**AC servo motor, 450 W**

**Who needs it, and why**
- Builders of packaging and handling machines need a compact servo motor that bolts to their existing 130 mm mounts and runs from their 400 V drives.
- The axes are horizontal. Nothing has to be held with the power off.

**Performance**
- 450 W at 1,500 rpm; 3,000 rpm at most
- 2.84 N m continuous, 8.92 N m peak
- Drive: 400 V three-phase, 2.1 A continuous, 7 A peak
- Cogging below 0.06 N m peak to peak
- Absolute position to 17 bits a turn; turns still counted with the drive off, from a battery in the cabinet

**Shaft loads**
- 490 N radial at the tip, 98 N axial
- Bearing life of 20,000 h at 1,500 rpm under the full radial load

**Must fit**
- Flange 130 mm square; pilot 110 h7, 6 mm high; four M8 bolts on a 145 mm circle
- Shaft end 19 h6 × 40 mm, tip 58 mm ahead of the mounting face; keyway for a 5 × 5 × 25 mm key; M5 end thread
- Some customers add their own 28 × 47 × 7 mm shaft seal
- Cable plugs for receptacles MS3102A18-10P (power) and MS3102A20-29P (encoder), on one side, square to the shaft

**Size and mass**
- At most 155 mm behind the mounting face
- At most 120 mm from the axis on the plug side
- At most 6.5 kg

**Environment**
- Air up to 40 °C, no fan
- IP67, except at the shaft opening

**Volume and cost**
- 20,000 a year
- Factory cost of €180 or less, tooling included
- Processes and suppliers are open

## Design

## What the loads ask

The radial load of 490 N acts 58 mm ahead of the mounting face. With bearing centres 13.5 and 75 mm behind the face, the front bearing carries 490 × 133 / 61.5 = 1,060 N and the rear one 490 × 71.5 / 61.5 = 570 N.

The optional seal needs a 28 mm collar. The front bearing must slip over that collar, so its bore is 30 mm: a 6206. With a rating of about 19.5 kN, its life is (19.5 / 1.06)³ = 6,200 million turns, or 69,000 h at 1,500 rpm. A 6204 serves at the rear.

The shaft is C45. It is most stressed where the 19 mm end meets the collar: 490 N × 40 mm on that section gives 29 MPa in bending. The 1.2 mm fillet's notch factor of about 1.9 makes that 55 MPa, against about 250 MPa that C45 endures in rotating bending. The circlip groove has 14 MPa before a notch factor of about 3, so it stays lower.

## Fitting the torque into 155 mm

The flange is wide and the length is short, so I use diameter. The stator bore is 78 mm and the stack is 25 mm. Rated torque asks 2.84 / (2π × 0.038² × 0.025) = 12.5 kPa of shear at the magnets, which is modest for a motor without a fan.

| Choice | Taken | Alternative | Why it loses |
|---|---|---|---|
| Proportions | 78 mm bore, 25 mm stack | 60 mm bore | Needs 25 × (78/60)² = 42 mm of stack; the motor lands on the 155 mm limit |
| Magnets | Neodymium | Ferrite | About a third of the flux, so about 75 mm of stack and 188 mm behind the face |
| Stator | Twelve separate teeth | One-piece ring | Lined coils come within about 1.2 mm of each other; no winding needle passes |
| Frame | Extruded aluminium | Cast iron housings | About 1.1 kg of aluminium becomes 2.9 kg of iron, and the motor about 7.3 kg |
| Flange | Die cast | Milled from plate | Starts as a 1.15 kg block, mostly chips; works against the cost aim |
| Encoder | Own spindle and bearings | Disc on the motor shaft | 0.01 mm of radial movement at the 15.5 mm track is 13 counts |

## Copper, voltage and cogging

Twelve coils face eight poles, four coils in series to a phase. Each coil has 115 turns of 0.6 mm wire. I estimate 1.68 N m/A, still to be tested, so rated torque takes 2.84 / 1.68 = 1.7 A cold. At 3,000 rpm the voltage between lines is √3 × 1.68 × 314 / 3 = 305 V. With 150 turns it would be 398 V and leave the drive nothing. With 90 turns the motor would draw 2.16 A, over the limit.

The wire fills 72% of the coil's section (115 × 0.342 / 54.4 mm²). That takes neatly laid layers, which an open, separate tooth allows.

The magnets are 23 mm wide with a 22 mm crown radius, chosen for low cogging: an estimated 0.04 N m, to be tested. Each lies in a channel of the core under an aramid wrap. At 3,000 rpm a 17 g magnet pulls outward with 60 N, or 0.1 MPa over its bonded face.

## Holding the stator when the frame gets hot

The stator is shrunk into the frame with 0.1 mm of interference. Aluminium outgrows steel, so the grip is gone after 0.1 / (122 × 11.4e-6) = 72 K, at 92 °C. I expect about 85 °C at rated load, which is too close to rely on. A dog-point set screw therefore enters a slot in the back of the top tooth. It carries 8.92 / 0.06 = 149 N at peak torque and also sets the stator's angle.

## One fixed bearing, one floating

The front bearing's inner ring sits between a shaft shoulder and a circlip. Its outer ring is pressed against the flange by a steel retainer. The retainer stands 0.3 mm clear of the flange hub until its three screws pull it down, so the bearing is clamped before the metal meets. The rear bearing slides in its bracket against a 90 N wave washer and takes up thermal growth.

## An encoder that doesn't feel the shaft load

The encoder has its own two bonded bearings. A cross-slot coupling passes rotation and tolerates offset. The slider's slots are 3.96 mm wide on 4 mm lugs, because 0.01 mm of play at 6 mm radius would cost 35 counts. Warming by 60 K takes about 0.02 mm of that grip and creep takes more, so backlash has to be measured warm, after a long run. The encoder's pilot enters the bracket 5 mm before it seats and the lugs meet 2.6 mm before, so the lugs never have to find the centre. A screwdriver through the board turns the spindle into line.

The disc's angle to the magnets is measured at final test and stored, so the encoder needn't be mounted at an exact angle.

## Keeping water out, letting earth through

O-rings of 1.5 mm cord sit in 1.2 mm deep grooves on both frame spigots. The flat gaskets under connector box and encoder cover are 2 mm thick in 1.55 mm seats. Beside them the castings stand on bare metal, which limits the squeeze and earths them.

## Pieces and processes at 20,000 a year

| Pieces | Material | Process, and what it asks |
|---|---|---|
| Flange, bearing cover, rear bracket, encoder base and cover, connector box | Aluminium A380 | Die cast; draft, and 0.5 mm of stock where machined |
| Frame | Aluminium 6063-T6 | Extruded, sawn, bored; one section carries fins and screw ports |
| Teeth, 50 sheets each | M400-50A | Stamped and interlocked in the die |
| End caps, connection ring | PBT-GF30 V0 | Moulded; even walls |
| Slot liners | PET | Die cut, creased |
| Link and star bars | Copper | Stamped, tinned; all in one flat layer |
| Shaft | C45 | Turned, milled, ground seats; one more grinding cut for the seal's collar, fed straight in to leave no spiral marks |
| Rotor core, coupling hubs | Sintered steel | Pressed; straight walls along the axis |
| Coupling slider | Acetal | Moulded, slots milled |
| Encoder spindle | Stainless 303 | Turned |
| Bearing retainer | C45 | Stamped, recessed, tapped |
| Gaskets | NBR | Die cut |
| Lead grommet | NBR | Moulded |
| Rating label | PET | Die cut |
| Encoder board | FR4 | Etched, placed |

Bearings, magnets, receptacles, code disc, sensors, terminals and screws are bought.

## Leads and harness

Three phase leads run from the first three coils, are laced to the connection ring and rise through a grommet that grips each one. Slack coiled in the box lets the power receptacle be lifted and soldered. Earth has its own screw in the frame. The seven-wire encoder harness hangs in an S, so the cover can be drawn off and the plug released.

## Building and servicing it

1. Line, cap and wind each tooth; close the ring and weld the seams; fit ring, bars and leads.
2. Drop the stator into the warm frame and tighten the set screw when cool.
3. Build rotor, front bearing, retainer, flange and bearing cover as one unit, and guide it in from the front.
4. Add wave washer and rear bracket, then slider and encoder.
5. Plug in the harness and close the cover; fit earth, box and power receptacle; test.

The encoder comes off by two screws once its cover is open. After refitting, its angle must be stored again.

## Check against the brief

| Target | Verdict |
|---|---|
| 450 W, 2.84 and 8.92 N m, 3,000 rpm | To be tested |
| 2.1 A and 7 A | To be tested; estimated 1.9 A and 6 A hot |
| Cogging 0.06 N m | To be tested; estimated 0.04 |
| 17 bits, turns kept | 17-bit disc and the turn counter's magnet fitted; its sensors, controller and backup capacitor aren't in the model yet and must be placed on the board; accuracy to be tested |
| 490 N and 98 N on the shaft | Met for shaft and bearings, with 55 MPa at the shaft's fillet, notch included, against about 250 MPa; the retainer, which takes the thrust, to be tested |
| Bearing life 20,000 h | Met, 69,000 h at the front, the more heavily used bearing |
| Mounting, shaft end, plugs | Met: flange 130 mm square, pilot 110 h7 × 6 mm, four 9 mm holes on 145 mm; shaft end 19 h6 × 40 mm, tip at 58 mm, keyway for 5 × 5 × 25 mm, M5 thread; both receptacles as named, on top and square to the shaft |
| Customer's 28 × 47 × 7 mm seal | To be tested with a seal fitted, for leaks and for wear of the collar, which isn't hardened. The bearing cover's bore is held to 47 H8, as a general tolerance of ±0.3 mm could leave the seal loose; a rubber-covered seal is at least 0.15 mm oversize, so it grips by 0.15 − 0.039 = 0.11 mm or more. The collar is ground to 28 h11 without spiral marks, which would pump oil past the lip |
| 155 mm behind the face | Met, 138 mm |
| 120 mm from the axis | Met, 109 mm |
| 6.5 kg | Met, 5.5 kg |
| 40 °C air, no fan | To be tested |
| IP67 except at the shaft | To be tested |
| €180 | Not costed; served by castings, the extruded frame, and pressed core and hubs |

Trade-offs I accept:
- PET liners are cheap, but hold the winding to about 130 °C although the wire is class F.
- There is no thermal sensor; the drive must work out the heat from the current.
- There is no brake, so the shaft turns freely with the power off.
- The power leads are soldered by hand.

Still open, and not accepted: the retainer must spring 0.3 mm without yielding. Its stress has to be worked out before release, and a tightening test has to confirm it. The turn counter's missing parts, named in the table, are open too.

design.py (build123d, millimetres) builds the pieces and their assembly, and ends with product, the parts list, where each made piece names the folder of its shop programs. Its other words: bodies: what moves as one, the first standing still; joins: how the copies of a body hold; joints: a tree, each at 0 in the pose drawn; flexible: thin and springy; cables: drawn only; order: each copy with the way it comes from, and how far; show: about six seconds of the product at work; stands: false if it is held, hung or bolted down; mounted: what a wall, door or bench holds; carries: the load of its use; yearly: how many are made in a year; spec: the ratings, loads, sizes and flows of such a product; drives: what moves each axis; tools: tool points with their payload; tolerances: datums, sizes and fits that matter, by piece. Part 1 of 3:

FILE: design.py
"""AC servo motor, 450 W at 1500 rpm, 400 V class, 130 mm flange, 17-bit absolute encoder.

The shaft points to -x and the mounting face is x = 0. Pieces that lie about the shaft are built
about their own z, which points to the rear; their y points up.
"""
import math

from build123d import *


# ---- Stations along the shaft, from the mounting face
SIDE = 130
AXIS_HEIGHT = SIDE / 2
TIP_X = -58
PILOT_X = -6
FRAME_X = 12
BRACKET_X = 86
BACK_X = 92
END_X = 138
POWER_X, POWER_TOP = 65, 109  # power receptacle: station, and top above the axis
SIGNAL_X, SIGNAL_TOP = 117, 88  # encoder receptacle

# ---- Fits, stock and draft
STOCK = 0.5  # machining stock on die castings
DRAFT, CORE_DRAFT = 1.5, 3  # degrees, outside and inside
ROOT = 0.8  # inside corners of the castings
SPIGOT_PLAY = 0.04
SEAT_PLAY = 0.01  # bearing bores, H7
BEARING_GRIP = 0.01  # bearing journals of the shaft, between k5 and m5; the bearings have clearance C3 for it
BOND_PLAY = 0.02  # the encoder's bearings are bonded inside and out, and cure under their preload
LEAD_IN = 0.5
TAP_DRILL = {2.5: 2.05, 3: 2.5, 4: 3.3, 5: 4.2, 6: 5}
CLEARANCE = {2.5: 2.7, 3: 3.4, 4: 4.5, 5: 5.5, 6: 6.6}

# ---- Bearings: bore, outside, width
FRONT_BEARING, FRONT_BEARING_X = (30, 62, 16), 5.5  # 6206
REAR_BEARING, REAR_BEARING_X = (20, 47, 14), 68  # 6204
WAVE_OD, WAVE_ID, WAVE_T, WAVE_HIGH = 46.6, 39.2, 0.6, 2.2  # 3.3 high when free, 90 N at this height
RETAINER_OD, RETAINER_ID, RETAINER_T = 100, 54, 5
RETAINER_SEAT, RETAINER_RECESS = 62.2, 2  # fits over the front bearing
RETAINER_X = FRONT_BEARING_X + FRONT_BEARING[2] - RETAINER_RECESS
CLIP_GROOVE, CLIP_SLOT, CLIP_T = 28.6, 1.6, 1.5  # DIN 471 30 x 1.5

# ---- Frame
FRAME_LENGTH = BRACKET_X - FRAME_X
BLOCK = 75  # width of each of the four sides
SHELL_R = 64
FINS, FIN_T = 12, 2
FIN_PITCH = (BLOCK - FIN_T) / (FINS - 1)
BOSS_FLOORS = (63.5, 62)  # floors of the two fin gaps over a screw port
SERRATIONS, SERRATION_PITCH, SERRATION_R, SERRATION_TOP = 7, 1.5, 0.45, 62  # down the side of each screw port
FLUTES, FLUTE_STEP, FLUTE_R = 11, 1.4, 0.3  # finer ones across each corner; the step is in degrees
TIE_SCREW = (-32.5, 58)  # one of four M6, set round like a pinwheel
TIE_THREAD = 13
STATOR_D = 122
REAR_BORE = 120
EXTRUDED_BORE = 118.5
LEAD_HOLE, LEAD_X = 10, 74
EARTH_X, EARTH_Y = 65.5, 10.5
LOCK_X, LOCK_LENGTH, DOG_D, DOG_LENGTH = 52, 6, 3.5, 1.25  # set screw ISO 4028 M5 that keys the stator, under the box
CORD, GLAND_DEPTH, GLAND_W, GLAND_FROM = 1.5, 1.2, 2, 1.5  # O-rings on both spigots
SPIGOT_LENGTH = 6

# ---- Flange: 110 h7 pilot, four M8 on a 145 circle
CORNER_R, CORNER_T = 22, 5
PILOT_D = 110
BOLT_CIRCLE, BOLT_HOLE, BOLT_BOSS = 145, 9, 15
TIE_BORE, TIE_BORE_DEPTH = 11, 6.5
TIE_BOSS, TIE_BOSS_D, TIE_BOSS_T = (-33.5, 57.5), 13, 9  # backs the counterbore
RECESS_D, RECESS_X = 107.5, 2
FLANGE_WEB_X = 5.5
FLANGE_HUB_R, FLANGE_POCKET_R = 34.5, 58
FLANGE_HUB_X = RETAINER_X - 0.3  # the retainer presses the outer ring against the shoulder, and springs down onto the hub before it yields
SHOULDER_BORE = 55  # inside the bearing's shoulder; it centres the bearing cover
RIB = 3
RIM_CORES, RIM_CORE_DEPTH = [(31, 58.7, 7.5), (22, 60.7, 4), (-22, 60.7, 4)], 8.5  # x, y, diameter, in the back of each side
NECK_CORE_R, NECK_CORE = 64.3, (10, 3.6)  # between each bolt and the rim
HUB_CORE_R, HUB_CORE_D = 36.8, 5.6  # between the hub and each screw

# ---- Bearing cover
COVER_D, COVER_T = 102.5, RECESS_X - PILOT_X
COVER_SCREW_R, COVER_SCREW_ANGLE = 44, 30
COVER_BORE, COVER_BORE_DEPTH = 9.5, 5.5
POCKETS, POCKET_IN, POCKET_OUT, POCKET_DEPTH = 12, 26.5, 47, 5.5
SEAL_SEAT, SEAL_DEPTH = 47, 7  # takes the optional oil seal 28 x 47 x 7
LIP_BORE, LIP_T, COVER_RELIEF = 31, 2, 48
COVER_SPIGOT = 3  # ends short of the bearing, so that the cover seats on the flange alone

# ---- Rear bracket
BRACKET_T = BACK_X - BRACKET_X
BRACKET_WEB = 3.5
BRACKET_HUB_R, BRACKET_POCKET_R = 27.5, 57
BRACKET_HUB_Z = REAR_BEARING_X - BRACKET_X
BRACKET_SHOULDER_Z = BRACKET_HUB_Z + REAR_BEARING[2] + WAVE_HIGH
BRACKET_GROOVE = (21, 25.5, 0.2)  # cores out the back of the hub: radii and floor
ENCODER_PILOT, ENCODER_SCREW_R = 36, 31
HOOD_SCREW_R = 52
M3_THREAD, M3_DRILLED, M4_THREAD, M4_DRILLED = 6, 7, 8.5, 9.8

# ---- Stator
TEETH = 12
SHEET, SHEETS = 0.5, 50
STACK, STACK_X = SHEET * SHEETS, 36
STATOR_BORE, SHRINK = 78, 0.1  # shrink: interference in the frame, which lasts to 92 C; rated load in air of 40 C gives 85
TOOTH_W, SLOT_IN, SLOT_OUT = 12, 41, 53.5
SHOE_W, SHOE_BACK_W = 18, 19.2
TONGUE_AT, TONGUE_R = 58, 1.1
BACK_SLOT_W, BACK_SLOT_R = DOG_D + 0.1, 59.85  # winder and welding fixture hold a tooth by this slot; the top one takes the set screw
INTERLOCKS, INTERLOCK_D, INTERLOCK_H, INTERLOCK_GRIP = [(44, 0), (51, 0)], 2, 0.25, 0.02  # half-sheared pegs
PEG_AT, PEG_D, PEG_HOLE, PEG_LENGTH, PEG_PLAY = 56.5, 2, 2.1, 3, 0.2

# ---- Winding: 115 turns of 0.6 mm wire a tooth give 1.68 N m/A, 2.9 ohm a phase and 305 V between lines at 3000 rpm
WIRE_D, COIL_BUILD = 0.66, (3.9, 5.4)  # over the enamel; depth of the winding at the shoe and at the yoke
LINER_T, LINER_R, LINER_PLAY, FLAP = 0.25, 0.25, 0.05, 8.5  # the flaps overlap by 4.6 on the coil's side
LINER_LAP, FLAP_LAP = 3, 6  # past each end of the stack: creepage to the iron, and barrier between the phases' end turns
COIL_IN, COIL_OUT = SLOT_IN + LINER_T + 0.15, SLOT_OUT - LINER_T - 0.15
CAP_BASE, CAP_HEIGHT, CAP_WALL, CAP_OUT, CAP_PLAY = 3.5, 9, 1.3, 59, 0.15
PHASE_GAP = 0.5  # from a cap's outer cheek to the middle of the slot
COIL_START, COIL_FINISH = (55, -6.5), (39.5, 8.6)  # the terminal pins in the rear cap
PIN_D, PIN_LENGTH, PIN_GRIP, PIN_DEPTH = 1, 10, 0.04, 3.5
PIN_BOSS, PIN_BOSS_H, WIRE_NOTCH = 2.5, 6.5, 4  # the wire is wrapped round the pin in a notch of the cheek
RING_IN, RING_OUT, RING_T, RING_GROOVE = 37.5, 58.5, 2.6, 1.2
RING_HOLE, RING_FUNNEL, FUNNEL_DEPTH = 1.5, 2.7, 0.6
RING_X = STACK_X + STACK + CAP_HEIGHT
BAR_T, BAR_W, BAR_EYE, BAR_HOLE = 0.8, 1.6, 3, 1.3
TAG_T, TAG_LENGTH, TAG_BARREL, TAG_ANGLE = 0.4, 8, 2.2, 95  # crimp terminals of W, V and U, on the first three teeth
LEAD_R, LEAD_PITCH, TIE_ANGLES, LACE_W, LACE_T = 48.6, 2.6, (45, 75), 0.8, 0.4  # the leads lie on the ring, laced down twice

# ---- Rotor: shaft end 19 h6 x 40, keyway for a 5 x 5 x 25 key, M5 x 12
END_D, END_LENGTH, END_FILLET = 19, 40, 1.2
COLLAR_D, COLLAR_END_X = 28, 1
KEY_W, KEY_DEPTH, KEY_LENGTH, KEY_ANGLE = 5, 3, 25, 160
END_THREAD, END_DRILLED, END_SINK = 12, 15, 6.5
SHOULDER_D, CORE_SEAT, CORE_GRIP, STEP_D = 38, 36, 0.05, 26
CORE_D, CORE_HUB_D, CORE_HUB = 72, 58, 4  # the front collar and the rear hub take the balancing cuts
POLES, MAGNET_SEAT, MAGNET_PLAY, WRAP_T = 8, 33, 0.2, 0.3  # each magnet lies in a channel, against the collar
MAGNET_W, MAGNET_T, MAGNET_CROWN = 23, 5, 22  # this crown and width keep cogging to 0.04 N m peak to peak
STUB_D, STUB_FLAT, STUB_PLAY, STUB_X = 6, 2.5, 0.05, 83  # the flat drives a coupling hub

# ---- Cross-slot coupling
HUB_D, HUB_T, LUG_W, LUG_H = 16, 5, 4, 3
SLIDER_T, SLIDER_BORE, SLIDER_GAP, SLOT_DEPTH = 7, 8.5, 0.4, 3
SLOT_W = LUG_W - 0.04  # just tight on the lugs when warm, so that there is no backlash; lugs and slots have a lead-in
SLIDER_X = STUB_X + HUB_T + SLIDER_GAP
SPINDLE_X = SLIDER_X + SLIDER_T + SLIDER_GAP

# ---- Encoder; heights are from the back of the rear bracket
BASE_R, BASE_WALL, BASE_T, BASE_HEIGHT, BASE_PILOT = 26.5, 2.5, 3, 29.5, 5  # the pilot enters before the lugs do
EAR_W, EAR_SLOT, PILOT_WALL = 14, 7, 3.5
COUPLING_ROOM, WEB_BORE, WEB_T = 20, 13.5, 1.5
SMALL_BEARING, SMALL_BEARING_Z = (8, 16, 5), 11  # 688
DISC_BEARING, DISC_BEARING_Z = (8, 19, 6), 18  # 698
TOWER_R, TOWER_TOP = 12.5, DISC_BEARING_Z + DISC_BEARING[2]
DISC_D, DISC_BORE, DISC_T, DISC_Z = 36, 10, 1, 26.5
TABLE_D, TABLE_T, NECK_D = 18, 1.5, 10.5  # the spindle's flange
TURN_MAGNET_D, TURN_MAGNET_T, TURN_SENSOR_R = 16, 1, 6.5  # counts turns while the drive is off
DRIVER_SLOT_W, DRIVER_SLOT_DEPTH, DRIVER_HOLE = 1.5, 1.2, 4  # in line with the lugs; a screwdriver turns them into the slider
TRACK_R = 15.5
LAMP_D, LAMP_LENGTH, LAMP_Z, PEDESTAL_W, PEDESTAL_TOP = 4.7, 6, 18.5, 8.5, 20.5
LAMP_LEAD, LAMP_LEAD_PITCH, LAMP_FLANGE, LAMP_FLANGE_T, LAMP_TAB = 0.45, 2.54, 5.6, 0.5, 1  # JEDEC TO-18
LAMP_SEAT = 5.9  # takes the largest TO-18 flange
LEAD_SLOT_W, LEAD_SLOT_R, LEAD_SLOT_Z = 4, 21, 16.5  # takes the LED's tab, and lets its leads out from under it
LAMP_PAD_R, LAMP_PAD_PITCH = 21.5, 3.6
RECEIVER, RECEIVER_T, MASK, MASK_T = 5, 0.9, 4.5, 0.5
BOARD_R, BOARD_T, BOARD_SCREW_R, BOARD_SCREW_ANGLE = 26, 1.6, 22.5, 30
BOARD_X = BACK_X + BASE_HEIGHT
BOARD_THREAD, BOARD_DRILLED, BOARD_BOSS_AT, BOARD_BOSS_R, BOARD_BOSS_BLEND = 5.5, 6.5, 25.5, 5.8, 2.2
WAYS, WAY_PITCH, SOCKET_Y = 7, 1.25, 21  # JST GH
SOCKET_W, SOCKET_DEEP, SOCKET_H, PLUG_W, PLUG_H, PLUG_LENGTH = 12, 4, 4.3, 10, 3, 5.7

# ---- Encoder cover
GASKET_T, GASKET_GAP, GASKET_PLAY = 2, 1.55, 0.4  # 50 Shore A: free, squeezed, room in its seat; sheet 0.2 thin is still squeezed 14%
HOOD_LENGTH = END_X - BACK_X
HOOD_SEAT_R, HOOD_SEAT_W = 44.5, 45  # the gasket lies in this seat, and the foot round it bears on the bracket
HOOD_R, HOOD_WALL, HOOD_DRAFT, HOOD_CROWN = 42.5, 2.4, 0.8, 1.7
HOOD_ROOM_END = HOOD_LENGTH - HOOD_CROWN - 2
HOOD_FOOT, HOOD_FOOT_R, HOOD_FOOT_T = 102, 58, 5
HOOD_FIN_T, HOOD_FIN_STEP, TALL_FIN, SHORT_FIN = 2.6, 10, 49, 46.5
TURRET_W, TURRET_ROOF = 40.5, 5

# ---- Receptacles MS3102A: flange, screw square, thread, rear barrel, panel hole, front barrel's length
POWER_SHELL = (35, 27, 28.6, 25.4, 26.5, 18.5)  # size 18, 1 1/8-18 UNEF
SIGNAL_SHELL = (38, 29.4, 31.75, 28.6, 30, 19)  # size 20, 1 1/4-18 UNEF
CUP_A, CUP_B, CUP_C, CUP_D = 135, 45, 315, 225  # insert 18-10, seen on its pins: clockwise from the key, which points to the front
SHELL_FLANGE_T, SHELL_PITCH = 3.2, 25.4 / 18
SHELL_REAR, CUP_LENGTH = 6, 4
SHELL_GASKET_T, SHELL_GASKET_GAP = 1, 0.8  # free, and squeezed by the screws
TOOTHED_OD, TOOTHED_ID, TOOTHED_T = 6, 3.2, 0.4  # lock washers DIN 6798 A M3, which earth the power receptacle's shell
POWER_SEAT = POWER_TOP - POWER_SHELL[5] - SHELL_FLANGE_T
SIGNAL_SEAT = SIGNAL_TOP - SIGNAL_SHELL[5] - SHELL_FLANGE_T
TURRET_TOP = SIGNAL_SEAT - SHELL_GASKET_GAP

# ---- Connector box, grommet, label
BOX_L, BOX_W, BOX_WALL, BOX_COLUMN = 40.5, 37.5, 3, 4.8
BOX_DRAFT, BOX_CORE_DRAFT = 1, 2.2
BOX_FOOT = SIDE / 2
BOX_HEIGHT = POWER_SEAT - SHELL_GASKET_GAP - BOX_FOOT
LEDGE, LEDGE_HEIGHT = 2.5, 8.3
GROMMET_BORE, GROMMET_RIM, GROMMET_RIM_T, GROMMET_LENGTH = 1.4, 13, 1.2, 6.2  # one bore grips each lead
BARB_D, BARB_AT = 11, 5.4  # catches inside the frame
LUG_T, EARTH_ANGLE = 0.8, 235  # earth terminal, on a spot left free of paint
SPLIT_OD, SPLIT_ID, SPLIT_T = 7.6, 4.1, 0.9  # spring washer DIN 127 M4
LEAD_D, SIGNAL_D, LAMP_LEAD_D = 1.5, 0.8, 0.5  # AWG 20, 28 and 32
LABEL_L, LABEL_W, LABEL_T, LABEL_X = 8, 20, 0.2, 16.5

UP = (Align.CENTER, Align.CENTER, Align.MIN)
DOWN = (Align.CENTER, Align.CENTER, Align.MAX)
FLAT = (Align.MIN, Align.CENTER, Align.MIN)


# ---------------------------------------------------------------- helpers
def tan(degrees):
    return math.tan(math.radians(degrees))


def turned(point, angle):
    c, s = math.cos(math.radians(angle)), math.sin(math.radians(angle))
    return (point[0] * c - point[1] * s, point[0] * s + point[1] * c)


def around(point, count, start=0):
    return [turned(point, start + k * 360 / count) for k in range(count)]


def square(pitch):
    return around((pitch / 2, pitch / 2), 4)


def level(z):
    return Plane.XY.offset(z)


def half_section(*points):
    """The half section (radius, z) of a round piece; a third number rounds that corner."""
    with BuildSketch(Plane.XZ) as section:
        Polygon(*[p[:2] for p in points], align=None)
        for r, z, radius in [p for p in points if len(p) == 3]:
            fillet(section.vertices().sort_by_distance((r, z))[0], radius)
    return section.sketch


def drafted(outline, z, depth, angle=DRAFT, end_r=0):
    """The outline at z, drawn in by its draft over a signed depth; end_r rounds the far end."""
    solids = []
    for face in outline.faces():
        with BuildPart() as prism:
            extrude(Pos(0, 0, z) * face, amount=abs(depth), dir=(0, 0, depth))
            draft(prism.faces().filter_by(Plane.XY, reverse=True), Plane((0, 0, z), z_dir=(0, 0, depth)), angle)
            if end_r:
                fillet(prism.edges().group_by(Axis.Z)[-1 if depth > 0 else 0], end_r)
        solids += prism.solids()
    return solids


def hollow(outline, z, depth, angle=CORE_DRAFT, floor_r=1):
    """What a core leaves free in a casting."""
    return drafted(outline, z, depth, angle, floor_r)


def sharp_corners(sketch):
    """The vertices of a sketch under way at which two edges meet at an angle."""
    ends = [(e.position_at(t), e.tangent_at(t)) for e in sketch.edges() for t in (0, 1)]
    found = []
    for vertex in sketch.vertices():
        ways = [way for end, way in ends if (end - Vector(vertex)).length < 1e-4]
        if abs(ways[0].dot(ways[1])) < 0.999:
            found.append(vertex)
    return found


TIE_SCREWS = around(TIE_SCREW, 4)
BOLTS = around((BOLT_CIRCLE / 2, 0), 4, 45)
COVER_SCREWS = around((COVER_SCREW_R, 0), 3, COVER_SCREW_ANGLE)
HOOD_SCREWS = around((HOOD_SCREW_R, 0), 4, 45)
ENCODER_SCREWS = around((ENCODER_SCREW_R, 0), 2)
BOARD_SCREWS = around((BOARD_SCREW_R, 0), 3, BOARD_SCREW_ANGLE)
POWER_PINS = square(8)
SIGNAL_PINS = [(0, 0), *around((4.4, 0), 5), *around((9, 0), 11)]
TOOTH_STEP = 360 / TEETH


def body_outline(bolt_bosses=False):
    """The outline of frame, rear bracket and the back of the flange: corners are open for the M8 bolts."""
    with BuildSketch() as outline:
        Circle(SHELL_R)
        RectangleRounded(SIDE, BLOCK, 0.8)
        RectangleRounded(BLOCK, SIDE, 0.8)
        if bolt_bosses:
            with PolarLocations(BOLT_CIRCLE / 2 - BOLT_BOSS / 2, 4, 45):
                SlotCenterToCenter(BOLT_BOSS, BOLT_BOSS)
        fillet([v for v in outline.vertices() if abs(math.hypot(v.X, v.Y) - SHELL_R) < 0.01], 1)
    return outline.sketch


def spigot_section(bore):
    """A spigot from its shoulder (z = 0) to its end, with the groove of its O-ring."""
    r, floor = (bore - SPIGOT_PLAY) / 2, bore / 2 - GLAND_DEPTH
    return [(r, 0), (r, GLAND_FROM), (floor, GLAND_FROM), (floor, GLAND_FROM + GLAND_W), (r, GLAND_FROM + GLAND_W),
            (r, SPIGOT_LENGTH - LEAD_IN), (r - LEAD_IN, SPIGOT_LENGTH)]


# ---------------------------------------------------------------- housing
def flange_hub(grow=0):
    with BuildSketch() as hub:
        Circle(FLANGE_HUB_R + grow)
        with PolarLocations(COVER_SCREW_R - 6, 3, COVER_SCREW_ANGLE):
            SlotCenterToCenter(12, 11 + 2 * grow)
        fillet([v for v in hub.vertices() if abs(math.hypot(v.X, v.Y) - FLANGE_HUB_R - grow) < 0.01], 2)
    return hub.sketch


def flange_casting():
    back, spigot_end, top = FRAME_X + STOCK, FRAME_X + SPIGOT_LENGTH, FLANGE_HUB_X + STOCK
    pilot, spigot, bore = PILOT_D / 2 + STOCK, STATOR_D / 2 + STOCK, FRONT_BEARING[1] / 2 - STOCK
    with BuildSketch() as pockets:
        Circle(FLANGE_POCKET_R)
        add(flange_hub(0.3), mode=Mode.SUBTRACT)
        with PolarLocations(FLANGE_POCKET_R / 2, 6, COVER_SCREW_ANGLE):
            Rectangle(FLANGE_POCKET_R + 2, RIB - 0.5, mode=Mode.SUBTRACT)
        fillet(sharp_corners(pockets), 2)
    with BuildSketch() as necks:
        with PolarLocations(NECK_CORE_R, 4, 45):
            SlotOverall(*NECK_CORE, rotation=90)
    with BuildPart() as casting:
        with BuildSketch(level(-STOCK)):
            RectangleRounded(SIDE, SIDE, CORNER_R)
        extrude(amount=CORNER_T + STOCK, taper=DRAFT)
        add(drafted(body_outline(bolt_bosses=True), -STOCK, back + STOCK))
        with Locations(*[(x, y, CORNER_T) for x, y in around(TIE_BOSS, 4)]):
            Cone(TIE_BOSS_D / 2, TIE_BOSS_D / 2 - 0.2, TIE_BOSS_T - CORNER_T, align=UP)
        revolve(half_section((0, PILOT_X - STOCK), (pilot, PILOT_X - STOCK), (pilot + 0.25, -STOCK, ROOT), (pilot + 2, -STOCK), (pilot + 2, 1), (0, 1)), Axis.Z)
        revolve(half_section((0, back - 1), (spigot + 1.5, back - 1), (spigot + 1.5, back), (spigot + 0.25, back, ROOT), (spigot, spigot_end), (0, spigot_end)), Axis.Z)
        add(drafted(flange_hub(), spigot_end, top - spigot_end, CORE_DRAFT))
        add(hollow(pockets.sketch, spigot_end, FLANGE_WEB_X - spigot_end), mode=Mode.SUBTRACT)
        # Front recess, and bearing bore with its shoulder
        recess, floor = RECESS_D / 2 - STOCK, RECESS_X - STOCK
        inside, shoulder = SHOULDER_BORE / 2 - STOCK, FRONT_BEARING_X + STOCK
        revolve(half_section((0, PILOT_X - STOCK), (recess, PILOT_X - STOCK), (recess - 0.4, floor, ROOT), (inside - 0.25, floor), (inside, shoulder),
                             (bore - 0.6, shoulder, ROOT), (bore, top), (0, top)), Axis.Z, mode=Mode.SUBTRACT)
        # Cored bolt holes and screw counterbores
        with Locations(*[(x, y, -STOCK) for x, y in BOLTS]):
            Cone(BOLT_HOLE / 2 - 0.3, BOLT_HOLE / 2 - 0.9, back + STOCK, align=UP, mode=Mode.SUBTRACT)
        with Locations(*[(x, y, -STOCK) for x, y in TIE_SCREWS]):
            Cone(TIE_BORE / 2 - 0.4, TIE_BORE / 2 - 0.8, TIE_BORE_DEPTH, align=UP, mode=Mode.SUBTRACT)
        with Locations(*[(x, y, TIE_BORE_DEPTH - STOCK) for x, y in TIE_SCREWS]):
            Cone(CLEARANCE[6] / 2 - 0.3, CLEARANCE[6] / 2 - 0.65, back + STOCK - TIE_BORE_DEPTH, align=UP, mode=Mode.SUBTRACT)
        for x, y, d in RIM_CORES:
            with Locations(*[(*p, spigot_end) for p in around((x, y), 4)]):
                Cone(d / 2 - 0.45, d / 2 + 0.3, spigot_end - back + RIM_CORE_DEPTH, align=DOWN, mode=Mode.SUBTRACT)
        add(hollow(necks.sketch, back + 1, -RIM_CORE_DEPTH - 2.5, floor_r=0.6), mode=Mode.SUBTRACT)
        with Locations(*[(x, y, floor) for x, y in COVER_SCREWS]):
            Cone(CLEARANCE[5] / 2 - 0.9, CLEARANCE[5] / 2 - 0.25, top - floor, align=UP, mode=Mode.SUBTRACT)
        with Locations(*[(x, y, top) for x, y in around((HUB_CORE_R, 0), 3, COVER_SCREW_ANGLE)]):
            Cone(HUB_CORE_D / 2 - 0.9, HUB_CORE_D / 2, top - FLANGE_WEB_X, align=DOWN, mode=Mode.SUBTRACT)
    return casting.part


def make_flange():
    far, pilot, recess, bore = SIDE, PILOT_D / 2, RECESS_D / 2, (FRONT_BEARING[1] + SEAT_PLAY) / 2
    spigot, inside = [(r, FRAME_X + z) for r, z in spigot_section(STATOR_D)], SHOULDER_BORE / 2
    with BuildPart() as flange:
        add(flange_casting())
        # Turned: mounting face, pilot, recess, shoulder, bearing bore, hub, spigot and seat
        revolve(half_section((far, 0), (pilot, 0), (pilot, PILOT_X + 0.3), (pilot - 0.3, PILOT_X), (recess, PILOT_X), (recess, RECESS_X),
                             (inside + LEAD_IN, RECESS_X), (inside, RECESS_X + LEAD_IN), (inside, FRONT_BEARING_X), (bore, FRONT_BEARING_X),
                             (bore, FLANGE_HUB_X - LEAD_IN), (bore + LEAD_IN, FLANGE_HUB_X),
                             (spigot[-1][0], FLANGE_HUB_X), *spigot[::-1], (far, FRAME_X)), Axis.Z, mode=Mode.INTERSECT)
        with Locations(Plane.XY.rotated((180, 0, 0))):
            with Locations(*[(x, -y) for x, y in BOLTS]):
                Hole(BOLT_HOLE / 2)
            with Locations(*[(x, -y) for x, y in TIE_SCREWS]):
                CounterBoreHole(CLEARANCE[6] / 2, TIE_BORE / 2, TIE_BORE_DEPTH)
        with Locations(*COVER_SCREWS):
            Hole(CLEARANCE[5] / 2)
    return flange.part


def bearing_cover_casting():
    rim, spigot, end = COVER_D / 2, SHOULDER_BORE / 2 + STOCK, COVER_T + COVER_SPIGOT + STOCK
    seat, lip, relief = SEAL_SEAT / 2 - STOCK, LIP_BORE / 2 - STOCK, COVER_RELIEF / 2
    with BuildSketch() as pockets:
        Circle(POCKET_OUT)
        Circle(POCKET_IN, mode=Mode.SUBTRACT)
        with PolarLocations(POCKET_OUT / 2, POCKETS):
            Rectangle(POCKET_OUT + 2, RIB, mode=Mode.SUBTRACT)
        with PolarLocations(0, 3, COVER_SCREW_ANGLE):  # the ribs that carry a screw widen round it
            Polygon((POCKET_IN + 2, 0), (COVER_SCREW_R - 3, -6.5), (rim, -6.5), (rim, 6.5), (COVER_SCREW_R - 3, 6.5), align=None, mode=Mode.SUBTRACT)
        fillet(sharp_corners(pockets), 2)
    with BuildPart() as casting:
        revolve(half_section((seat, -STOCK), (rim, -STOCK), (rim - 0.4, COVER_T + STOCK), (spigot + 0.2, COVER_T + STOCK, ROOT), (spigot, end),
                             (relief, end), (relief - 0.5, SEAL_DEPTH + LIP_T, ROOT), (lip - 0.2, SEAL_DEPTH + LIP_T), (lip, SEAL_DEPTH - STOCK),
                             (seat - 0.4, SEAL_DEPTH - STOCK, ROOT)), Axis.Z)
        add(hollow(pockets.sketch, -STOCK, POCKET_DEPTH + STOCK), mode=Mode.SUBTRACT)
        with Locations(*[(x, y, -STOCK) for x, y in COVER_SCREWS]):
            Cone(COVER_BORE / 2 - 0.4, COVER_BORE / 2 - 0.8, COVER_BORE_DEPTH, align=UP, mode=Mode.SUBTRACT)
    return casting.part


def make_bearing_cover():
    spigot, end, seat = (SHOULDER_BORE - SPIGOT_PLAY) / 2, COVER_T + COVER_SPIGOT, SEAL_SEAT / 2
    with BuildPart() as cover:
        add(bearing_cover_casting())
        revolve(half_section((COVER_D, 0), (seat + LEAD_IN, 0), (seat, LEAD_IN), (seat, SEAL_DEPTH), (LIP_BORE / 2, SEAL_DEPTH), (LIP_BORE / 2, end),
                             (spigot - LEAD_IN, end), (spigot, end - LEAD_IN), (spigot, COVER_T), (COVER_D, COVER_T)), Axis.Z, mode=Mode.INTERSECT)
        with Locations(Plane.XY.rotated((180, 0, 0))):
            with Locations(*[(x, -y) for x, y in COVER_SCREWS]):
                CounterBoreHole(CLEARANCE[5] / 2, COVER_BORE / 2, COVER_BORE_DEPTH)
    return cover.part


def make_bearing_retainer():
    with BuildPart() as retainer:
        with BuildSketch():
            Circle(RETAINER_OD / 2)
            Circle(RETAINER_ID / 2, mode=Mode.SUBTRACT)
            with Locations(*COVER_SCREWS):
                Circle(5 / 2, mode=Mode.SUBTRACT)  # M5
        extrude(amount=RETAINER_T)
        revolve(half_section((0, 0), (RETAINER_SEAT / 2 + LEAD_IN, 0), (RETAINER_SEAT / 2, LEAD_IN), (RETAINER_SEAT / 2, RETAINER_RECESS), (0, RETAINER_RECESS)), Axis.Z, mode=Mode.SUBTRACT)
    return retainer.part


def frame_profile():
    """The extruded section: three finned sides, a flat top with one groove, and a serrated screw port at each corner."""
    gap = FIN_PITCH - FIN_T
    with BuildSketch() as fin_gaps:  # of the top side, before it is turned into place
        for k in range(FINS - 1):
            floor = BOSS_FLOORS[k] if k < len(BOSS_FLOORS) else 0
            with Locations((-BLOCK / 2 + FIN_T + k * FIN_PITCH, floor)):
                Rectangle(gap, SIDE, align=Align.MIN)
        Circle(SHELL_R, mode=Mode.SUBTRACT)
        fillet([v for v in fin_gaps.vertices() if v.Y < SIDE / 2], 0.5)
    with BuildSketch() as serrations:
        with Locations(*[(-BLOCK / 2, SERRATION_TOP - k * SERRATION_PITCH) for k in range(SERRATIONS)]):
            Circle(SERRATION_R)
        with PolarLocations(SHELL_R, FLUTES, 45 - FLUTES // 2 * FLUTE_STEP, FLUTES * FLUTE_STEP):
            Circle(FLUTE_R)
    with BuildSketch() as profile:
        add(body_outline())
        with PolarLocations(0, 3, 90, 270):
            add(fin_gaps.sketch, mode=Mode.SUBTRACT)
        add(fin_gaps.faces().sort_by(Axis.X)[-1], mode=Mode.SUBTRACT)
        with PolarLocations(0, 4):
            add(serrations.sketch, mode=Mode.SUBTRACT)
        Circle(EXTRUDED_BORE / 2, mode=Mode.SUBTRACT)
        with Locations(*TIE_SCREWS):
            Circle(TAP_DRILL[6] / 2, mode=Mode.SUBTRACT)
    return profile.sketch


def make_frame():
    front, rear, shoulder = STATOR_D / 2, REAR_BORE / 2, STACK_X + STACK - FRAME_X
    top = Plane((0, SIDE / 2, -FRAME_X), x_dir=(0, 0, 1), z_dir=(0, 1, 0))  # x along the shaft, y across
    with BuildPart() as frame:
        extrude(frame_profile(), amount=FRAME_LENGTH)
        revolve(half_section((0, 0), (front + LEAD_IN, 0), (front, 2 * LEAD_IN), (front, shoulder), (rear, shoulder), (rear, FRAME_LENGTH - 2 * LEAD_IN),
                             (rear + LEAD_IN, FRAME_LENGTH), (0, FRAME_LENGTH)), Axis.Z, mode=Mode.SUBTRACT)
        with Locations(*[(x, y, z) for x, y in TIE_SCREWS for z in (0, FRAME_LENGTH)]):
            Hole(6 / 2, TIE_THREAD)  # M6
        with Locations(top):
            with Locations((LEAD_X, 0)):
                Hole(LEAD_HOLE / 2, 10)
            with Locations((EARTH_X, EARTH_Y)):
                Hole(4 / 2, 10)  # M4
            with Locations((LOCK_X, 0)):
                Hole(5 / 2, 10)  # M5
            with Locations(*[(POWER_X + x, y) for x, y in square(POWER_SHELL[1])]):
                Hole(3 / 2, 10)  # M3
    return frame.part


def rear_bracket_casting():
    back, spigot, bore, pilot = BRACKET_T + STOCK, REAR_BORE / 2 + STOCK, REAR_BEARING[1] / 2 - STOCK, ENCODER_PILOT / 2 - STOCK
    with BuildSketch() as pockets:
        Circle(BRACKET_POCKET_R)
        Circle(BRACKET_HUB_R + 0.3, mode=Mode.SUBTRACT)
        with PolarLocations(BRACKET_POCKET_R / 2, 8):
            Rectangle(BRACKET_POCKET_R + 2, RIB - 0.5, mode=Mode.SUBTRACT)
        with PolarLocations(HOOD_SCREW_R + 2, 4, 45):
            Circle(5.8, mode=Mode.SUBTRACT)
        with PolarLocations(ENCODER_SCREW_R - 0.5, 2):
            Circle(3.6, mode=Mode.SUBTRACT)
        fillet(sharp_corners(pockets), 2)
    with BuildPart() as casting:
        add(drafted(body_outline(), back, -back - STOCK))
        revolve(half_section((0, 1), (spigot + 2, 1), (spigot + 2, -STOCK), (spigot + 0.25, -STOCK, ROOT), (spigot, -SPIGOT_LENGTH), (BRACKET_HUB_R, -SPIGOT_LENGTH),
                             (BRACKET_HUB_R - 0.4, BRACKET_HUB_Z), (0, BRACKET_HUB_Z)), Axis.Z)
        add(hollow(pockets.sketch, -SPIGOT_LENGTH, SPIGOT_LENGTH + BRACKET_T - BRACKET_WEB), mode=Mode.SUBTRACT)
        revolve(half_section((0, BRACKET_HUB_Z), (bore, BRACKET_HUB_Z), (bore - 0.7, BRACKET_SHOULDER_Z - STOCK, ROOT), (pilot, BRACKET_SHOULDER_Z - STOCK),
                             (pilot - 0.5, back), (0, back)), Axis.Z, mode=Mode.SUBTRACT)
        inner, outer, floor = BRACKET_GROOVE
        revolve(half_section((inner, back), (inner + 0.35, floor, ROOT), (outer - 0.35, floor, ROOT), (outer, back)), Axis.Z, mode=Mode.SUBTRACT)
        with Locations(*[(x, y, back) for x, y in HOOD_SCREWS]):  # cored leads of the tap holes
            Cone(TAP_DRILL[4] / 2 - 0.5, TAP_DRILL[4] / 2 - 0.1, M4_THREAD, align=DOWN, mode=Mode.SUBTRACT)
        with Locations(*[(x, y, back) for x, y in ENCODER_SCREWS]):
            Cone(TAP_DRILL[3] / 2 - 0.4, TAP_DRILL[3] / 2 - 0.05, M3_DRILLED, align=DOWN, mode=Mode.SUBTRACT)
    return casting.part


def make_rear_bracket():
    bore, pilot = (REAR_BEARING[1] + SEAT_PLAY) / 2, ENCODER_PILOT / 2
    spigot = [(r, -z) for r, z in spigot_section(REAR_BORE)]
    with BuildPart() as bracket:
        add(rear_bracket_casting())
        revolve(half_section((SIDE, 0), *spigot, (spigot[-1][0], BRACKET_HUB_Z), (bore + LEAD_IN, BRACKET_HUB_Z), (bore, BRACKET_HUB_Z + LEAD_IN),
                             (bore, BRACKET_SHOULDER_Z), (pilot, BRACKET_SHOULDER_Z), (pilot, BRACKET_T), (SIDE, BRACKET_T)), Axis.Z, mode=Mode.INTERSECT)
        with Locations(level(BRACKET_T)):
            with Locations(*TIE_SCREWS):
                Hole(CLEARANCE[6] / 2)
            with Locations(*HOOD_SCREWS):
                CounterBoreHole(TAP_DRILL[4] / 2, 4 / 2, M4_THREAD, M4_DRILLED)  # M4
            with Locations(*ENCODER_SCREWS):
                CounterBoreHole(TAP_DRILL[3] / 2, 3 / 2, M3_THREAD, M3_DRILLED)  # M3
    return bracket.part


def hood_foot(top):
    with BuildSketch() as foot:
        Rectangle(HOOD_FOOT, HOOD_FOOT)
        Rectangle(2 * HOOD_FOOT_R, 2 * HOOD_FOOT_R, rotation=45, mode=Mode.INTERSECT)
        Rectangle(TURRET_W + 4, top, align=(Align.CENTER, Align.MIN))
        fillet(foot.vertices(), 2)
    return foot.sketch


def hood_room():
    with BuildSketch() as room:
        Circle(HOOD_R - HOOD_WALL)
        Rectangle(TURRET_W - 2 * HOOD_WALL, TURRET_TOP - TURRET_ROOF + 1, align=(Align.CENTER, Align.MIN))
        fillet(sharp_corners(room), 2.5)
    return room.sketch


def hood_seat(top, play=0):
    with BuildSketch() as seat:
        Circle(HOOD_SEAT_R - play)
        Rectangle(HOOD_SEAT_W - 2 * play, top, align=(Align.CENTER, Align.MIN))
    return seat.sketch


def encoder_cover_casting():
    roof, fin_end = TURRET_TOP + STOCK + 0.5, HOOD_LENGTH - HOOD_CROWN
    with BuildSketch() as outline:
        Circle(HOOD_R)
        Rectangle(TURRET_W, roof, align=(Align.CENTER, Align.MIN))
        for angle in range(130, 411, HOOD_FIN_STEP):
            off = (angle + 45) % 90 - 45  # from the middle of its side
            reach = TALL_FIN / math.cos(math.radians(off)) if abs(off) <= 2 * HOOD_FIN_STEP else SHORT_FIN
            with PolarLocations(reach / 2, 1, angle):
                SlotOverall(reach, HOOD_FIN_T)
        fillet(sharp_corners(outline), 1)
    with BuildPart() as casting:
        add(drafted(hood_foot(roof + 0.3), -STOCK, HOOD_FOOT_T + STOCK, CORE_DRAFT))
        add(drafted(outline.sketch, HOOD_FOOT_T, fin_end - HOOD_FOOT_T, HOOD_DRAFT))
        revolve(half_section((0, fin_end), (HOOD_R - 1, fin_end), (HOOD_R - 1 - HOOD_CROWN, HOOD_LENGTH), (0, HOOD_LENGTH)), Axis.Z)
        add(hollow(hood_room(), -STOCK, HOOD_ROOM_END + STOCK, DRAFT), mode=Mode.SUBTRACT)
    return casting.part


def make_encoder_cover():
    roof = Plane((0, TURRET_TOP, SIGNAL_X - BACK_X), x_dir=(0, 0, 1), z_dir=(0, 1, 0))
    with BuildPart() as cover:
        add(encoder_cover_casting())
        split(bisect_by=Plane.XY, keep=Keep.TOP)
        split(bisect_by=roof, keep=Keep.BOTTOM)
        extrude(hood_seat(SIDE), amount=GASKET_GAP, mode=Mode.SUBTRACT)
        with Locations(*HOOD_SCREWS):
            Hole(CLEARANCE[4] / 2)
        with Locations(roof):
            Hole(SIGNAL_SHELL[4] / 2, TURRET_ROOF + 1.5)
            with Locations(*square(SIGNAL_SHELL[1])):
                Hole(3 / 2, TURRET_ROOF + 2)  # M3
    return cover.part


def make_cover_gasket():
    with BuildPart() as gasket:
        with BuildSketch():
            add(hood_seat(SIDE / 2, GASKET_PLAY))
            add(hood_room(), mode=Mode.SUBTRACT)
        extrude(amount=GASKET_T)
    return gasket.part


def box_room():
    with BuildSketch() as room:
        Rectangle(BOX_L - 2 * BOX_WALL, BOX_W - 2 * BOX_WALL)
        with Locations(*square(POWER_SHELL[1] + 2 * BOX_COLUMN)):
            RectangleRounded(4 * BOX_COLUMN, 4 * BOX_COLUMN, BOX_COLUMN, mode=Mode.SUBTRACT)
        fillet(sharp_corners(room), 1.8)
    return room.sketch


def box_foot():
    with BuildSketch() as foot:
        with Locations((-LEDGE / 2, 0)):
            RectangleRounded(BOX_L + LEDGE, BOX_W, 2)
    return foot.sketch


def box_seat(play=0):
    """The gasket's cross-shaped seat; the four corners that it leaves stand on the bare frame, and earth the box."""
    with BuildSketch() as seat:
        Rectangle(SIDE, POWER_SHELL[1] - 2 * play)
        Rectangle(POWER_SHELL[1] - 2 * play, SIDE)
    return seat.sketch


def connector_box_casting():
    hole, waist = POWER_SHELL[4] / 2, CLEARANCE[3] / 2 + 0.1
    with BuildPart() as casting:
        add(drafted(box_foot(), -STOCK, LEDGE_HEIGHT + STOCK, BOX_DRAFT))
        split(bisect_by=Plane((-BOX_L / 2, 0, LEDGE_HEIGHT), z_dir=(-1, 0, 1.5)), keep=Keep.BOTTOM)
        with BuildSketch(level(-STOCK)):
            RectangleRounded(BOX_L, BOX_W, 2)
        extrude(amount=BOX_HEIGHT + 2 * STOCK, taper=BOX_DRAFT)
        add(hollow(box_room(), -STOCK, BOX_HEIGHT - BOX_WALL + STOCK, BOX_CORE_DRAFT, 0.8), mode=Mode.SUBTRACT)
        with Locations((0, 0, BOX_HEIGHT - BOX_WALL)):
            Cone(hole - 0.2, hole, BOX_WALL + STOCK, align=UP, mode=Mode.SUBTRACT)
        with Locations(*[(x, y, BOX_HEIGHT / 2) for x, y in square(POWER_SHELL[1])]):  # screw holes, cored from both sides
            Cone(waist, waist + 0.5, BOX_HEIGHT / 2 + STOCK, align=UP, mode=Mode.SUBTRACT)
            Cone(waist + 0.5, waist, BOX_HEIGHT / 2 + STOCK, align=DOWN, mode=Mode.SUBTRACT)
    return casting.part


def make_connector_box():
    with BuildPart() as box:
        add(connector_box_casting())
        Box(SIDE, SIDE, BOX_HEIGHT, align=UP, mode=Mode.INTERSECT)
        extrude(box_seat(), amount=GASKET_GAP, mode=Mode.SUBTRACT)
    return box.part


def make_box_gasket():
    with BuildPart() as gasket:
        with BuildSketch():
            add(box_foot())
            add(box_seat(GASKET_PLAY), mode=Mode.INTERSECT)
            add(box_room(), mode=Mode.SUBTRACT)
            with Locations(*square(POWER_SHELL[1])):
                Circle(CLEARANCE[3] / 2, mode=Mode.SUBTRACT)
        extrude(amount=GASKET_T)
    return gasket.part


def make_lead_grommet():
    neck = LEAD_HOLE / 2 + 0.1
    with BuildPart() as grommet:
        revolve(half_section((0, GROMMET_RIM_T), (GROMMET_RIM / 2, GROMMET_RIM_T), (GROMMET_RIM / 2, 0), (neck, 0), (neck, -BARB_AT),
                             (BARB_D / 2, -BARB_AT), (neck - 0.4, -GROMMET_LENGTH), (0, -GROMMET_LENGTH)), Axis.Z)
        with GridLocations(0, LEAD_PITCH, 1, 3):
            Hole(GROMMET_BORE / 2)
    return grommet.part


def make_rating_label():
    with BuildPart() as label:
        with BuildSketch():
            RectangleRounded(LABEL_L, LABEL_W, 2)
        extrude(amount=LABEL_T)
    return label.part


# ---------------------------------------------------------------- stator: a tooth lies along +x, about the motor's axis
def lamination_outline():
    half, bore, rim = TOOTH_STEP / 2, STATOR_BORE / 2, (STATOR_D + SHRINK) / 2
    shoe = math.sqrt(bore**2 - (SHOE_W / 2) ** 2)
    side = [(shoe, SHOE_W / 2), (SLOT_IN, SHOE_BACK_W / 2), (SLOT_IN, TOOTH_W / 2), (SLOT_OUT, TOOTH_W / 2), (SLOT_OUT, SLOT_OUT * tan(half)),
            turned((rim - 0.6, 0), half), turned((rim, 0), half - 0.6)]  # the last edge is half of the weld notch
    other = [(x, -y) for x, y in side]
    with BuildSketch() as outline:
        with BuildLine():
            Polyline(*side)
            ThreePointArc(side[-1], (rim, 0), other[-1])
            Polyline(*other[::-1])
            ThreePointArc(other[0], (bore, 0), side[0])
        make_face()
        fillet([v for v in outline.vertices() if abs(v.Y) < SHOE_BACK_W / 2 + 0.01], 0.4)
        with Locations(turned((TONGUE_AT, 0), half)):
            Circle(TONGUE_R)
        with Locations(turned((TONGUE_AT, 0), -half)):
            Circle(TONGUE_R + 0.03, mode=Mode.SUBTRACT)
        with Locations((BACK_SLOT_R, 0)):
            RectangleRounded(2 * BACK_SLOT_W, BACK_SLOT_W, 0.25, align=(Align.MIN, Align.CENTER), mode=Mode.SUBTRACT)
        with Locations((PEG_AT, 0)):
            Circle(PEG_HOLE / 2, mode=Mode.SUBTRACT)
    return outline.sketch


def make_lamination():
    """The die presses its two pegs into the pits of the sheet before."""
    with BuildPart() as lamination:
        extrude(lamination_outline(), amount=SHEET)
        with Locations(*INTERLOCKS):
            Cylinder(INTERLOCK_D / 2, INTERLOCK_H, align=UP, mode=Mode.SUBTRACT)
        with Locations(*[(x, y, SHEET) for x, y in INTERLOCKS]):
            Cylinder((INTERLOCK_D + INTERLOCK_GRIP) / 2, INTERLOCK_H, align=UP)
    return lamination.part


def make_parting_lamination():
    """Every fiftieth sheet is pierced in place of its pegs, and parts one stack from the next."""
    with BuildPart() as lamination:
        extrude(lamination_outline(), amount=SHEET)
        with Locations(*INTERLOCKS):
            Hole(INTERLOCK_D / 2)
    return lamination.part


COIL_SLOPE = math.degrees(math.atan((COIL_BUILD[1] - COIL_BUILD[0]) / (COIL_OUT - COIL_IN)))


def liner_way():
    """The corners of the liner's middle line (x, height over the tooth's side), from the tip of its inner flap to that of its outer one."""
    inner, outer, back, cos = SLOT_IN + LINER_T / 2, SLOT_OUT - LINER_T / 2, LINER_T / 2, math.cos(math.radians(COIL_SLOPE))
    first, second = (LINER_T + COIL_BUILD[0] + (x - COIL_IN) * tan(COIL_SLOPE) + (layer * (LINER_T + LINER_PLAY) - back) / cos for x, layer in ((inner, 1), (outer, 2)))
    dx, dz = turned((FLAP, 0), COIL_SLOPE)
    return [(inner + dx, first + dz), (inner, first), (inner, back), (outer, back), (outer, second), (outer - dx, second - dz)]


def make_slot_liner():
    """Its back lies on the side of the tooth, at z = 0, and its legs line shoe and yoke. Its flaps are folded over the wound coil, and shut it in."""
    with BuildPart() as liner:
        with BuildSketch(Plane.XZ):
            with BuildLine():
                FilletPolyline(*liner_way(), radius=LINER_R + LINER_T / 2)
            trace(line_width=LINER_T)
        extrude(amount=STACK / 2 + FLAP_LAP, both=True)
        with Locations(*[(0, side * (STACK / 2 + LINER_LAP + FLAP_LAP / 2), 0) for side in (-1, 1)]):  # the end turns pass here
            Box(STATOR_D, FLAP_LAP, LINER_T + LINER_R, align=FLAT, mode=Mode.SUBTRACT)
    return liner.part


def saddle_cores():
    """What the mould leaves free under an end cap's saddle."""
    with BuildSketch() as pockets:
        with Locations(((SLOT_IN + SLOT_OUT) / 2, 0)):
            with GridLocations((SLOT_OUT - SLOT_IN + CAP_WALL) / 2, 0, 2, 1):
                RectangleRounded((SLOT_OUT - SLOT_IN - CAP_WALL) / 2, TOOTH_W - 2 * (CAP_PLAY + CAP_WALL), 1)
    return hollow(pockets.sketch, 0, CAP_BASE - CAP_WALL, 1, 0.4)


def make_end_cap():
    inner, outer, saddle = SLOT_IN - CAP_PLAY, SLOT_OUT + CAP_PLAY, TOOTH_W - 2 * CAP_PLAY
    with BuildPart() as cap:
        with Locations((inner - 0.5, 0, 0)):
            Box(outer - inner + 1, saddle, CAP_BASE, align=FLAT)
        fillet(cap.edges().filter_by(Axis.X).group_by(Axis.Z)[-1], 1)
        with BuildSketch():  # foot on the yoke
            with Locations((outer + 0.5, 0)):
                Rectangle(CAP_OUT - outer - 0.5, saddle, align=(Align.MIN, Align.CENTER))
        extrude(amount=CAP_WALL)
        with BuildSketch():  # cheeks, the socket for the connection ring's peg, and the bosses of the terminal pins
            with Locations((inner - CAP_WALL / 2, 0)):
                RectangleRounded(CAP_WALL, SHOE_BACK_W + 1, 0.4)
            with Locations((outer + CAP_WALL / 2, 0)):
                RectangleRounded(CAP_WALL, 2 * (outer * tan(TOOTH_STEP / 2) - PHASE_GAP), 0.4)
            with Locations((PEG_AT - 1.2, 0)):
                RectangleRounded(2.4, PEG_D + 1.4, 0.4)
            with Locations((PEG_AT, 0)):
                Circle(PEG_D / 2 + 1.1)
            with Locations(COIL_START, COIL_FINISH):
                Circle(PIN_BOSS / 2)
        extrude(amount=CAP_HEIGHT, taper=0.6)
        add(saddle_cores(), mode=Mode.SUBTRACT)
        with Locations(*[(x, y, PIN_BOSS_H) for x, y in (COIL_START, COIL_FINISH)]):
            Box(WIRE_NOTCH, WIRE_NOTCH, CAP_HEIGHT, align=UP, mode=Mode.SUBTRACT)
            Hole((PIN_D - PIN_GRIP) / 2, PIN_DEPTH)
        with Locations((PEG_AT, 0, CAP_HEIGHT)):
            Hole(PEG_D / 2, 2 * PEG_LENGTH)
        with Locations((PEG_AT, 0, 0)):
            Cylinder(PEG_D / 2, PEG_LENGTH, align=DOWN)
        chamfer(cap.edges().group_by(Axis.Z)[0], 0.3)
    return cap.part


def make_terminal_pin():
    with BuildPart() as pin:
        Cylinder(PIN_D / 2, PIN_LENGTH, align=UP)
        chamfer(pin.edges().filter_by(GeomType.CIRCLE), 0.3)
    return pin.part

def make_coil():
    """The winding of one tooth; the winder wraps each end twice round its terminal pin."""
    # Its turns are drawn as their envelope
    width, length, corner, wrap_z = TOOTH_W + 2 * LINER_T, STACK + 2 * CAP_BASE, CAP_BASE - LINER_LAP, STACK / 2 + PIN_BOSS_H + 0.1
    with BuildPart() as coil:
        for x, build in zip((COIL_IN, COIL_OUT), COIL_BUILD):
            with BuildSketch(Plane.YZ.offset(x)):
                RectangleRounded(width + 2 * build, length + 2 * build, build + corner)
        loft(ruled=True)
        with BuildSketch(Plane.YZ.offset(COIL_IN)):
            RectangleRounded(width, length, corner)
        extrude(amount=COIL_OUT - COIL_IN, mode=Mode.SUBTRACT)
        for x, y in (COIL_START, COIL_FINISH):
            pin, way = Vector(x, y, wrap_z + 0.6 * WIRE_D), Vector((COIL_IN + COIL_OUT) / 2 - x, -y / 2)
            with Locations(Plane(pin, z_dir=way)):
                Cylinder(WIRE_D / 2, way.length, align=UP)
            with Locations((x, y, wrap_z)):
                Cylinder(PIN_D / 2 + WIRE_D, 2 * WIRE_D, align=UP)
                Cylinder(PIN_D / 2, 2 * WIRE_D, align=UP, mode=Mode.SUBTRACT)
    return coil.part


LINK_EYES = [COIL_FINISH, turned(COIL_START, 3 * TOOTH_STEP)]  # from one coil to the next of its phase
STAR_EYES = [turned(COIL_FINISH, k * TOOTH_STEP) for k in (-3, -2, -1)]
LINK_ANGLES = [k * TOOTH_STEP for k in range(TEETH - 3)]
TERMINAL_PINS = [*around(COIL_START, TEETH), *around(COIL_FINISH, TEETH)]


def bar_outline(eyes, room=0):
    """A conductor that curves round the axis from its first eye to its last."""
    first, last = Vector(eyes[0]), Vector(eyes[-1])
    middle = (first.normalized() + last.normalized()).normalized() * (first.length + last.length) / 2
    with BuildSketch() as outline:
        with BuildLine(mode=Mode.PRIVATE) as way:
            ThreePointArc(first, middle, last)
        SlotArc(way.edge(), BAR_W + 2 * room)
        with Locations(*eyes):
            Circle(BAR_EYE / 2 + room)
    return outline.sketch


def bar(eyes):
    with BuildPart() as strip:
        extrude(bar_outline(eyes), amount=BAR_T, dir=(0, 0, 1))
        with Locations(*eyes):
            Hole(BAR_HOLE / 2)
    return strip.part


def make_link_bar():
    return bar(LINK_EYES)


def make_star_bar():
    return bar(STAR_EYES)


def make_connection_ring():
    with BuildPart() as ring:
        Cylinder(RING_OUT, RING_T, align=UP)
        Hole(RING_IN)
        with BuildSketch(level(RING_T)):
            with Locations(*[Rot(0, 0, angle) for angle in LINK_ANGLES]):
                add(bar_outline(LINK_EYES, 0.1))
            add(bar_outline(STAR_EYES, 0.1))
        extrude(amount=-RING_GROOVE, mode=Mode.SUBTRACT)
        with Locations(*TERMINAL_PINS):
            Hole(RING_HOLE / 2)
            Cone(RING_FUNNEL / 2, RING_HOLE / 2, FUNNEL_DEPTH, align=UP, mode=Mode.SUBTRACT)
        with PolarLocations(PEG_AT, TEETH):
            Cylinder((PEG_D - PEG_PLAY) / 2, PEG_LENGTH, align=DOWN)
        chamfer(ring.edges().group_by(Axis.Z)[0], LEAD_IN)
    return ring.part


def make_lead_lacing():
    """A turn of cord round the connection ring and the leads on it; its knot is left off."""
    reach, top = LEAD_PITCH + LEAD_D / 2, RING_T + LEAD_D
    held = [(RING_IN, 0), (RING_OUT, 0), (RING_OUT, RING_T), (LEAD_R + reach, top), (LEAD_R - reach, top), (RING_IN, RING_T)]
    with BuildPart() as lacing:
        with BuildSketch(Plane.XZ):
            Polygon(*held, align=None)
            offset(amount=LACE_T)
            Polygon(*held, align=None, mode=Mode.SUBTRACT)
        extrude(amount=LACE_W / 2, both=True)
    return lacing.part


# ---------------------------------------------------------------- rotor
CORE_X = STACK_X - CORE_HUB
CORE_LENGTH = STACK + 2 * CORE_HUB


def shaft_steps(stock=0):
    """The shaft's outline from the tip to the coupling stub, with this stock on the ground seats."""
    end, collar = END_D / 2 + stock, COLLAR_D / 2 + stock
    front, rear = (FRONT_BEARING[0] + BEARING_GRIP) / 2 + stock, (REAR_BEARING[0] + BEARING_GRIP) / 2 + stock
    seat, stub = (CORE_SEAT + CORE_GRIP) / 2 + stock, (STUB_D - STUB_PLAY) / 2
    collar_x, shoulder_x, seat_end = TIP_X + END_LENGTH, FRONT_BEARING_X + FRONT_BEARING[2], CORE_X + CORE_LENGTH
    c = LEAD_IN
    return [(END_D / 2 - 1, TIP_X), (end, TIP_X + 1 + stock), (end, collar_x), (collar - stock - 1.5, collar_x), (collar, collar_x + 1.5 + stock),
            (collar, COLLAR_END_X), (front - stock - c, COLLAR_END_X), (front, COLLAR_END_X + c + stock), (front, shoulder_x),
            (SHOULDER_D / 2, shoulder_x), (SHOULDER_D / 2, CORE_X), (seat, CORE_X), (seat, seat_end - c - stock), (seat - stock - c, seat_end),
            (STEP_D / 2, seat_end), (STEP_D / 2, REAR_BEARING_X), (rear, REAR_BEARING_X), (rear, STUB_X - c - stock), (rear - stock - c, STUB_X),
            (stub, STUB_X), (stub, STUB_X + HUB_T - c), (stub - c, STUB_X + HUB_T)]


def make_shaft():
    with BuildPart() as shaft:
        revolve(half_section((0, TIP_X), *shaft_steps(), (0, STUB_X + HUB_T)), Axis.Z)
        fillet(shaft.edges().filter_by(GeomType.CIRCLE).filter_by(lambda e: abs(e.radius - END_D / 2) < 0.01).sort_by(Axis.Z)[-1], END_FILLET)
        revolve(half_section((CLIP_GROOVE / 2, FRONT_BEARING_X - CLIP_SLOT), (SHOULDER_D, FRONT_BEARING_X - CLIP_SLOT),
                             (SHOULDER_D, FRONT_BEARING_X), (CLIP_GROOVE / 2, FRONT_BEARING_X)), Axis.Z, mode=Mode.SUBTRACT)
        # M5 in a 60 degree centre
        sink = (END_SINK - 5) / 2 / tan(30)
        revolve(half_section((0, TIP_X), (END_SINK / 2, TIP_X), (5 / 2, TIP_X + sink), (5 / 2, TIP_X + END_THREAD), (TAP_DRILL[5] / 2, TIP_X + END_THREAD),
                             (TAP_DRILL[5] / 2, TIP_X + END_DRILLED), (0, TIP_X + END_DRILLED)), Axis.Z, mode=Mode.SUBTRACT)
        with BuildSketch(Plane((END_D / 2 - KEY_DEPTH, 0, TIP_X), x_dir=(0, 0, 1), z_dir=(1, 0, 0))):
            SlotCenterToCenter(2 * KEY_LENGTH, KEY_W)
        extrude(amount=KEY_DEPTH, mode=Mode.SUBTRACT)
        with Locations((STUB_FLAT - STUB_PLAY / 2, 0, STUB_X)):
            Box(STUB_D, STUB_D, HUB_T, align=FLAT, mode=Mode.SUBTRACT)
    return shaft.part


POLE_ANGLES = [k * 360 / POLES for k in range(POLES)]


def core_outline():
    """The ribs between the magnets' channels."""
    with BuildSketch() as outline:
        Circle(CORE_D / 2)
        with PolarLocations(MAGNET_SEAT, POLES):
            Rectangle(MAGNET_T, MAGNET_W + MAGNET_PLAY, align=(Align.MIN, Align.CENTER), mode=Mode.SUBTRACT)
    return outline.sketch


def sintered_core(bore):
    with BuildPart() as core:
        Cylinder(CORE_D / 2, CORE_HUB, align=UP)
        with BuildSketch(level(CORE_HUB)):
            add(core_outline())
        extrude(amount=STACK)
        with Locations((0, 0, CORE_HUB + STACK)):
            Cylinder(CORE_HUB_D / 2, CORE_HUB, align=UP)
        Hole(bore / 2)
    return core.part


CORE_BORE = [(CORE_SEAT / 2 + LEAD_IN, 0), (CORE_SEAT / 2, LEAD_IN), (CORE_SEAT / 2, CORE_LENGTH)]


def make_rotor_core():
    with BuildPart() as core:
        add(sintered_core(CORE_SEAT))
        revolve(half_section((0, 0), *CORE_BORE, (0, CORE_LENGTH)), Axis.Z, mode=Mode.SUBTRACT)
    return core.part


CROWN_AT = MAGNET_SEAT + MAGNET_T - MAGNET_CROWN  # centre of a magnet's crown


def make_magnet():
    with BuildPart() as magnet:
        with BuildSketch():
            with Locations((MAGNET_SEAT, 0)):
                Rectangle(2 * MAGNET_T, MAGNET_W, align=(Align.MIN, Align.CENTER))
            with Locations((CROWN_AT, 0)):
                Circle(MAGNET_CROWN, mode=Mode.INTERSECT)
        extrude(amount=STACK)
    return magnet.part


def tube(outside, bore, length):
    with BuildPart() as ring:
        Cylinder(outside / 2, length, align=UP)
        Hole(bore / 2)
    return ring.part


def make_rotor_wrap():
    """Wound taut from crown to crown."""
    with BuildPart() as wrap:
        for reach, mode in ((MAGNET_CROWN + WRAP_T, Mode.ADD), (MAGNET_CROWN, Mode.SUBTRACT)):
            with BuildSketch():
                RegularPolygon(CROWN_AT, POLES)
                offset(amount=reach)
            extrude(amount=STACK, mode=mode)
    return wrap.part


def hub_bore():
    with BuildSketch() as bore:
        Circle(STUB_D / 2)
        with Locations((STUB_FLAT, 0)):
            Rectangle(STUB_D, STUB_D, align=(Align.MIN, Align.CENTER), mode=Mode.SUBTRACT)
    return bore.sketch


def sintered_hub(lug):
    with BuildPart() as hub:
        Cylinder(HUB_D / 2, HUB_T + LUG_H, align=UP)
        with Locations(*[(0, side * (lug + HUB_D) / 2, HUB_T) for side in (-1, 1)]):
            Box(HUB_D, HUB_D, LUG_H, align=UP, mode=Mode.SUBTRACT)
        extrude(hub_bore(), amount=HUB_T, mode=Mode.SUBTRACT)
        with Locations((0, 0, HUB_T)):  # the two lugs stand clear of the bore
            Box(STUB_D + 2, HUB_D, LUG_H, align=UP, mode=Mode.SUBTRACT)
    return hub.part
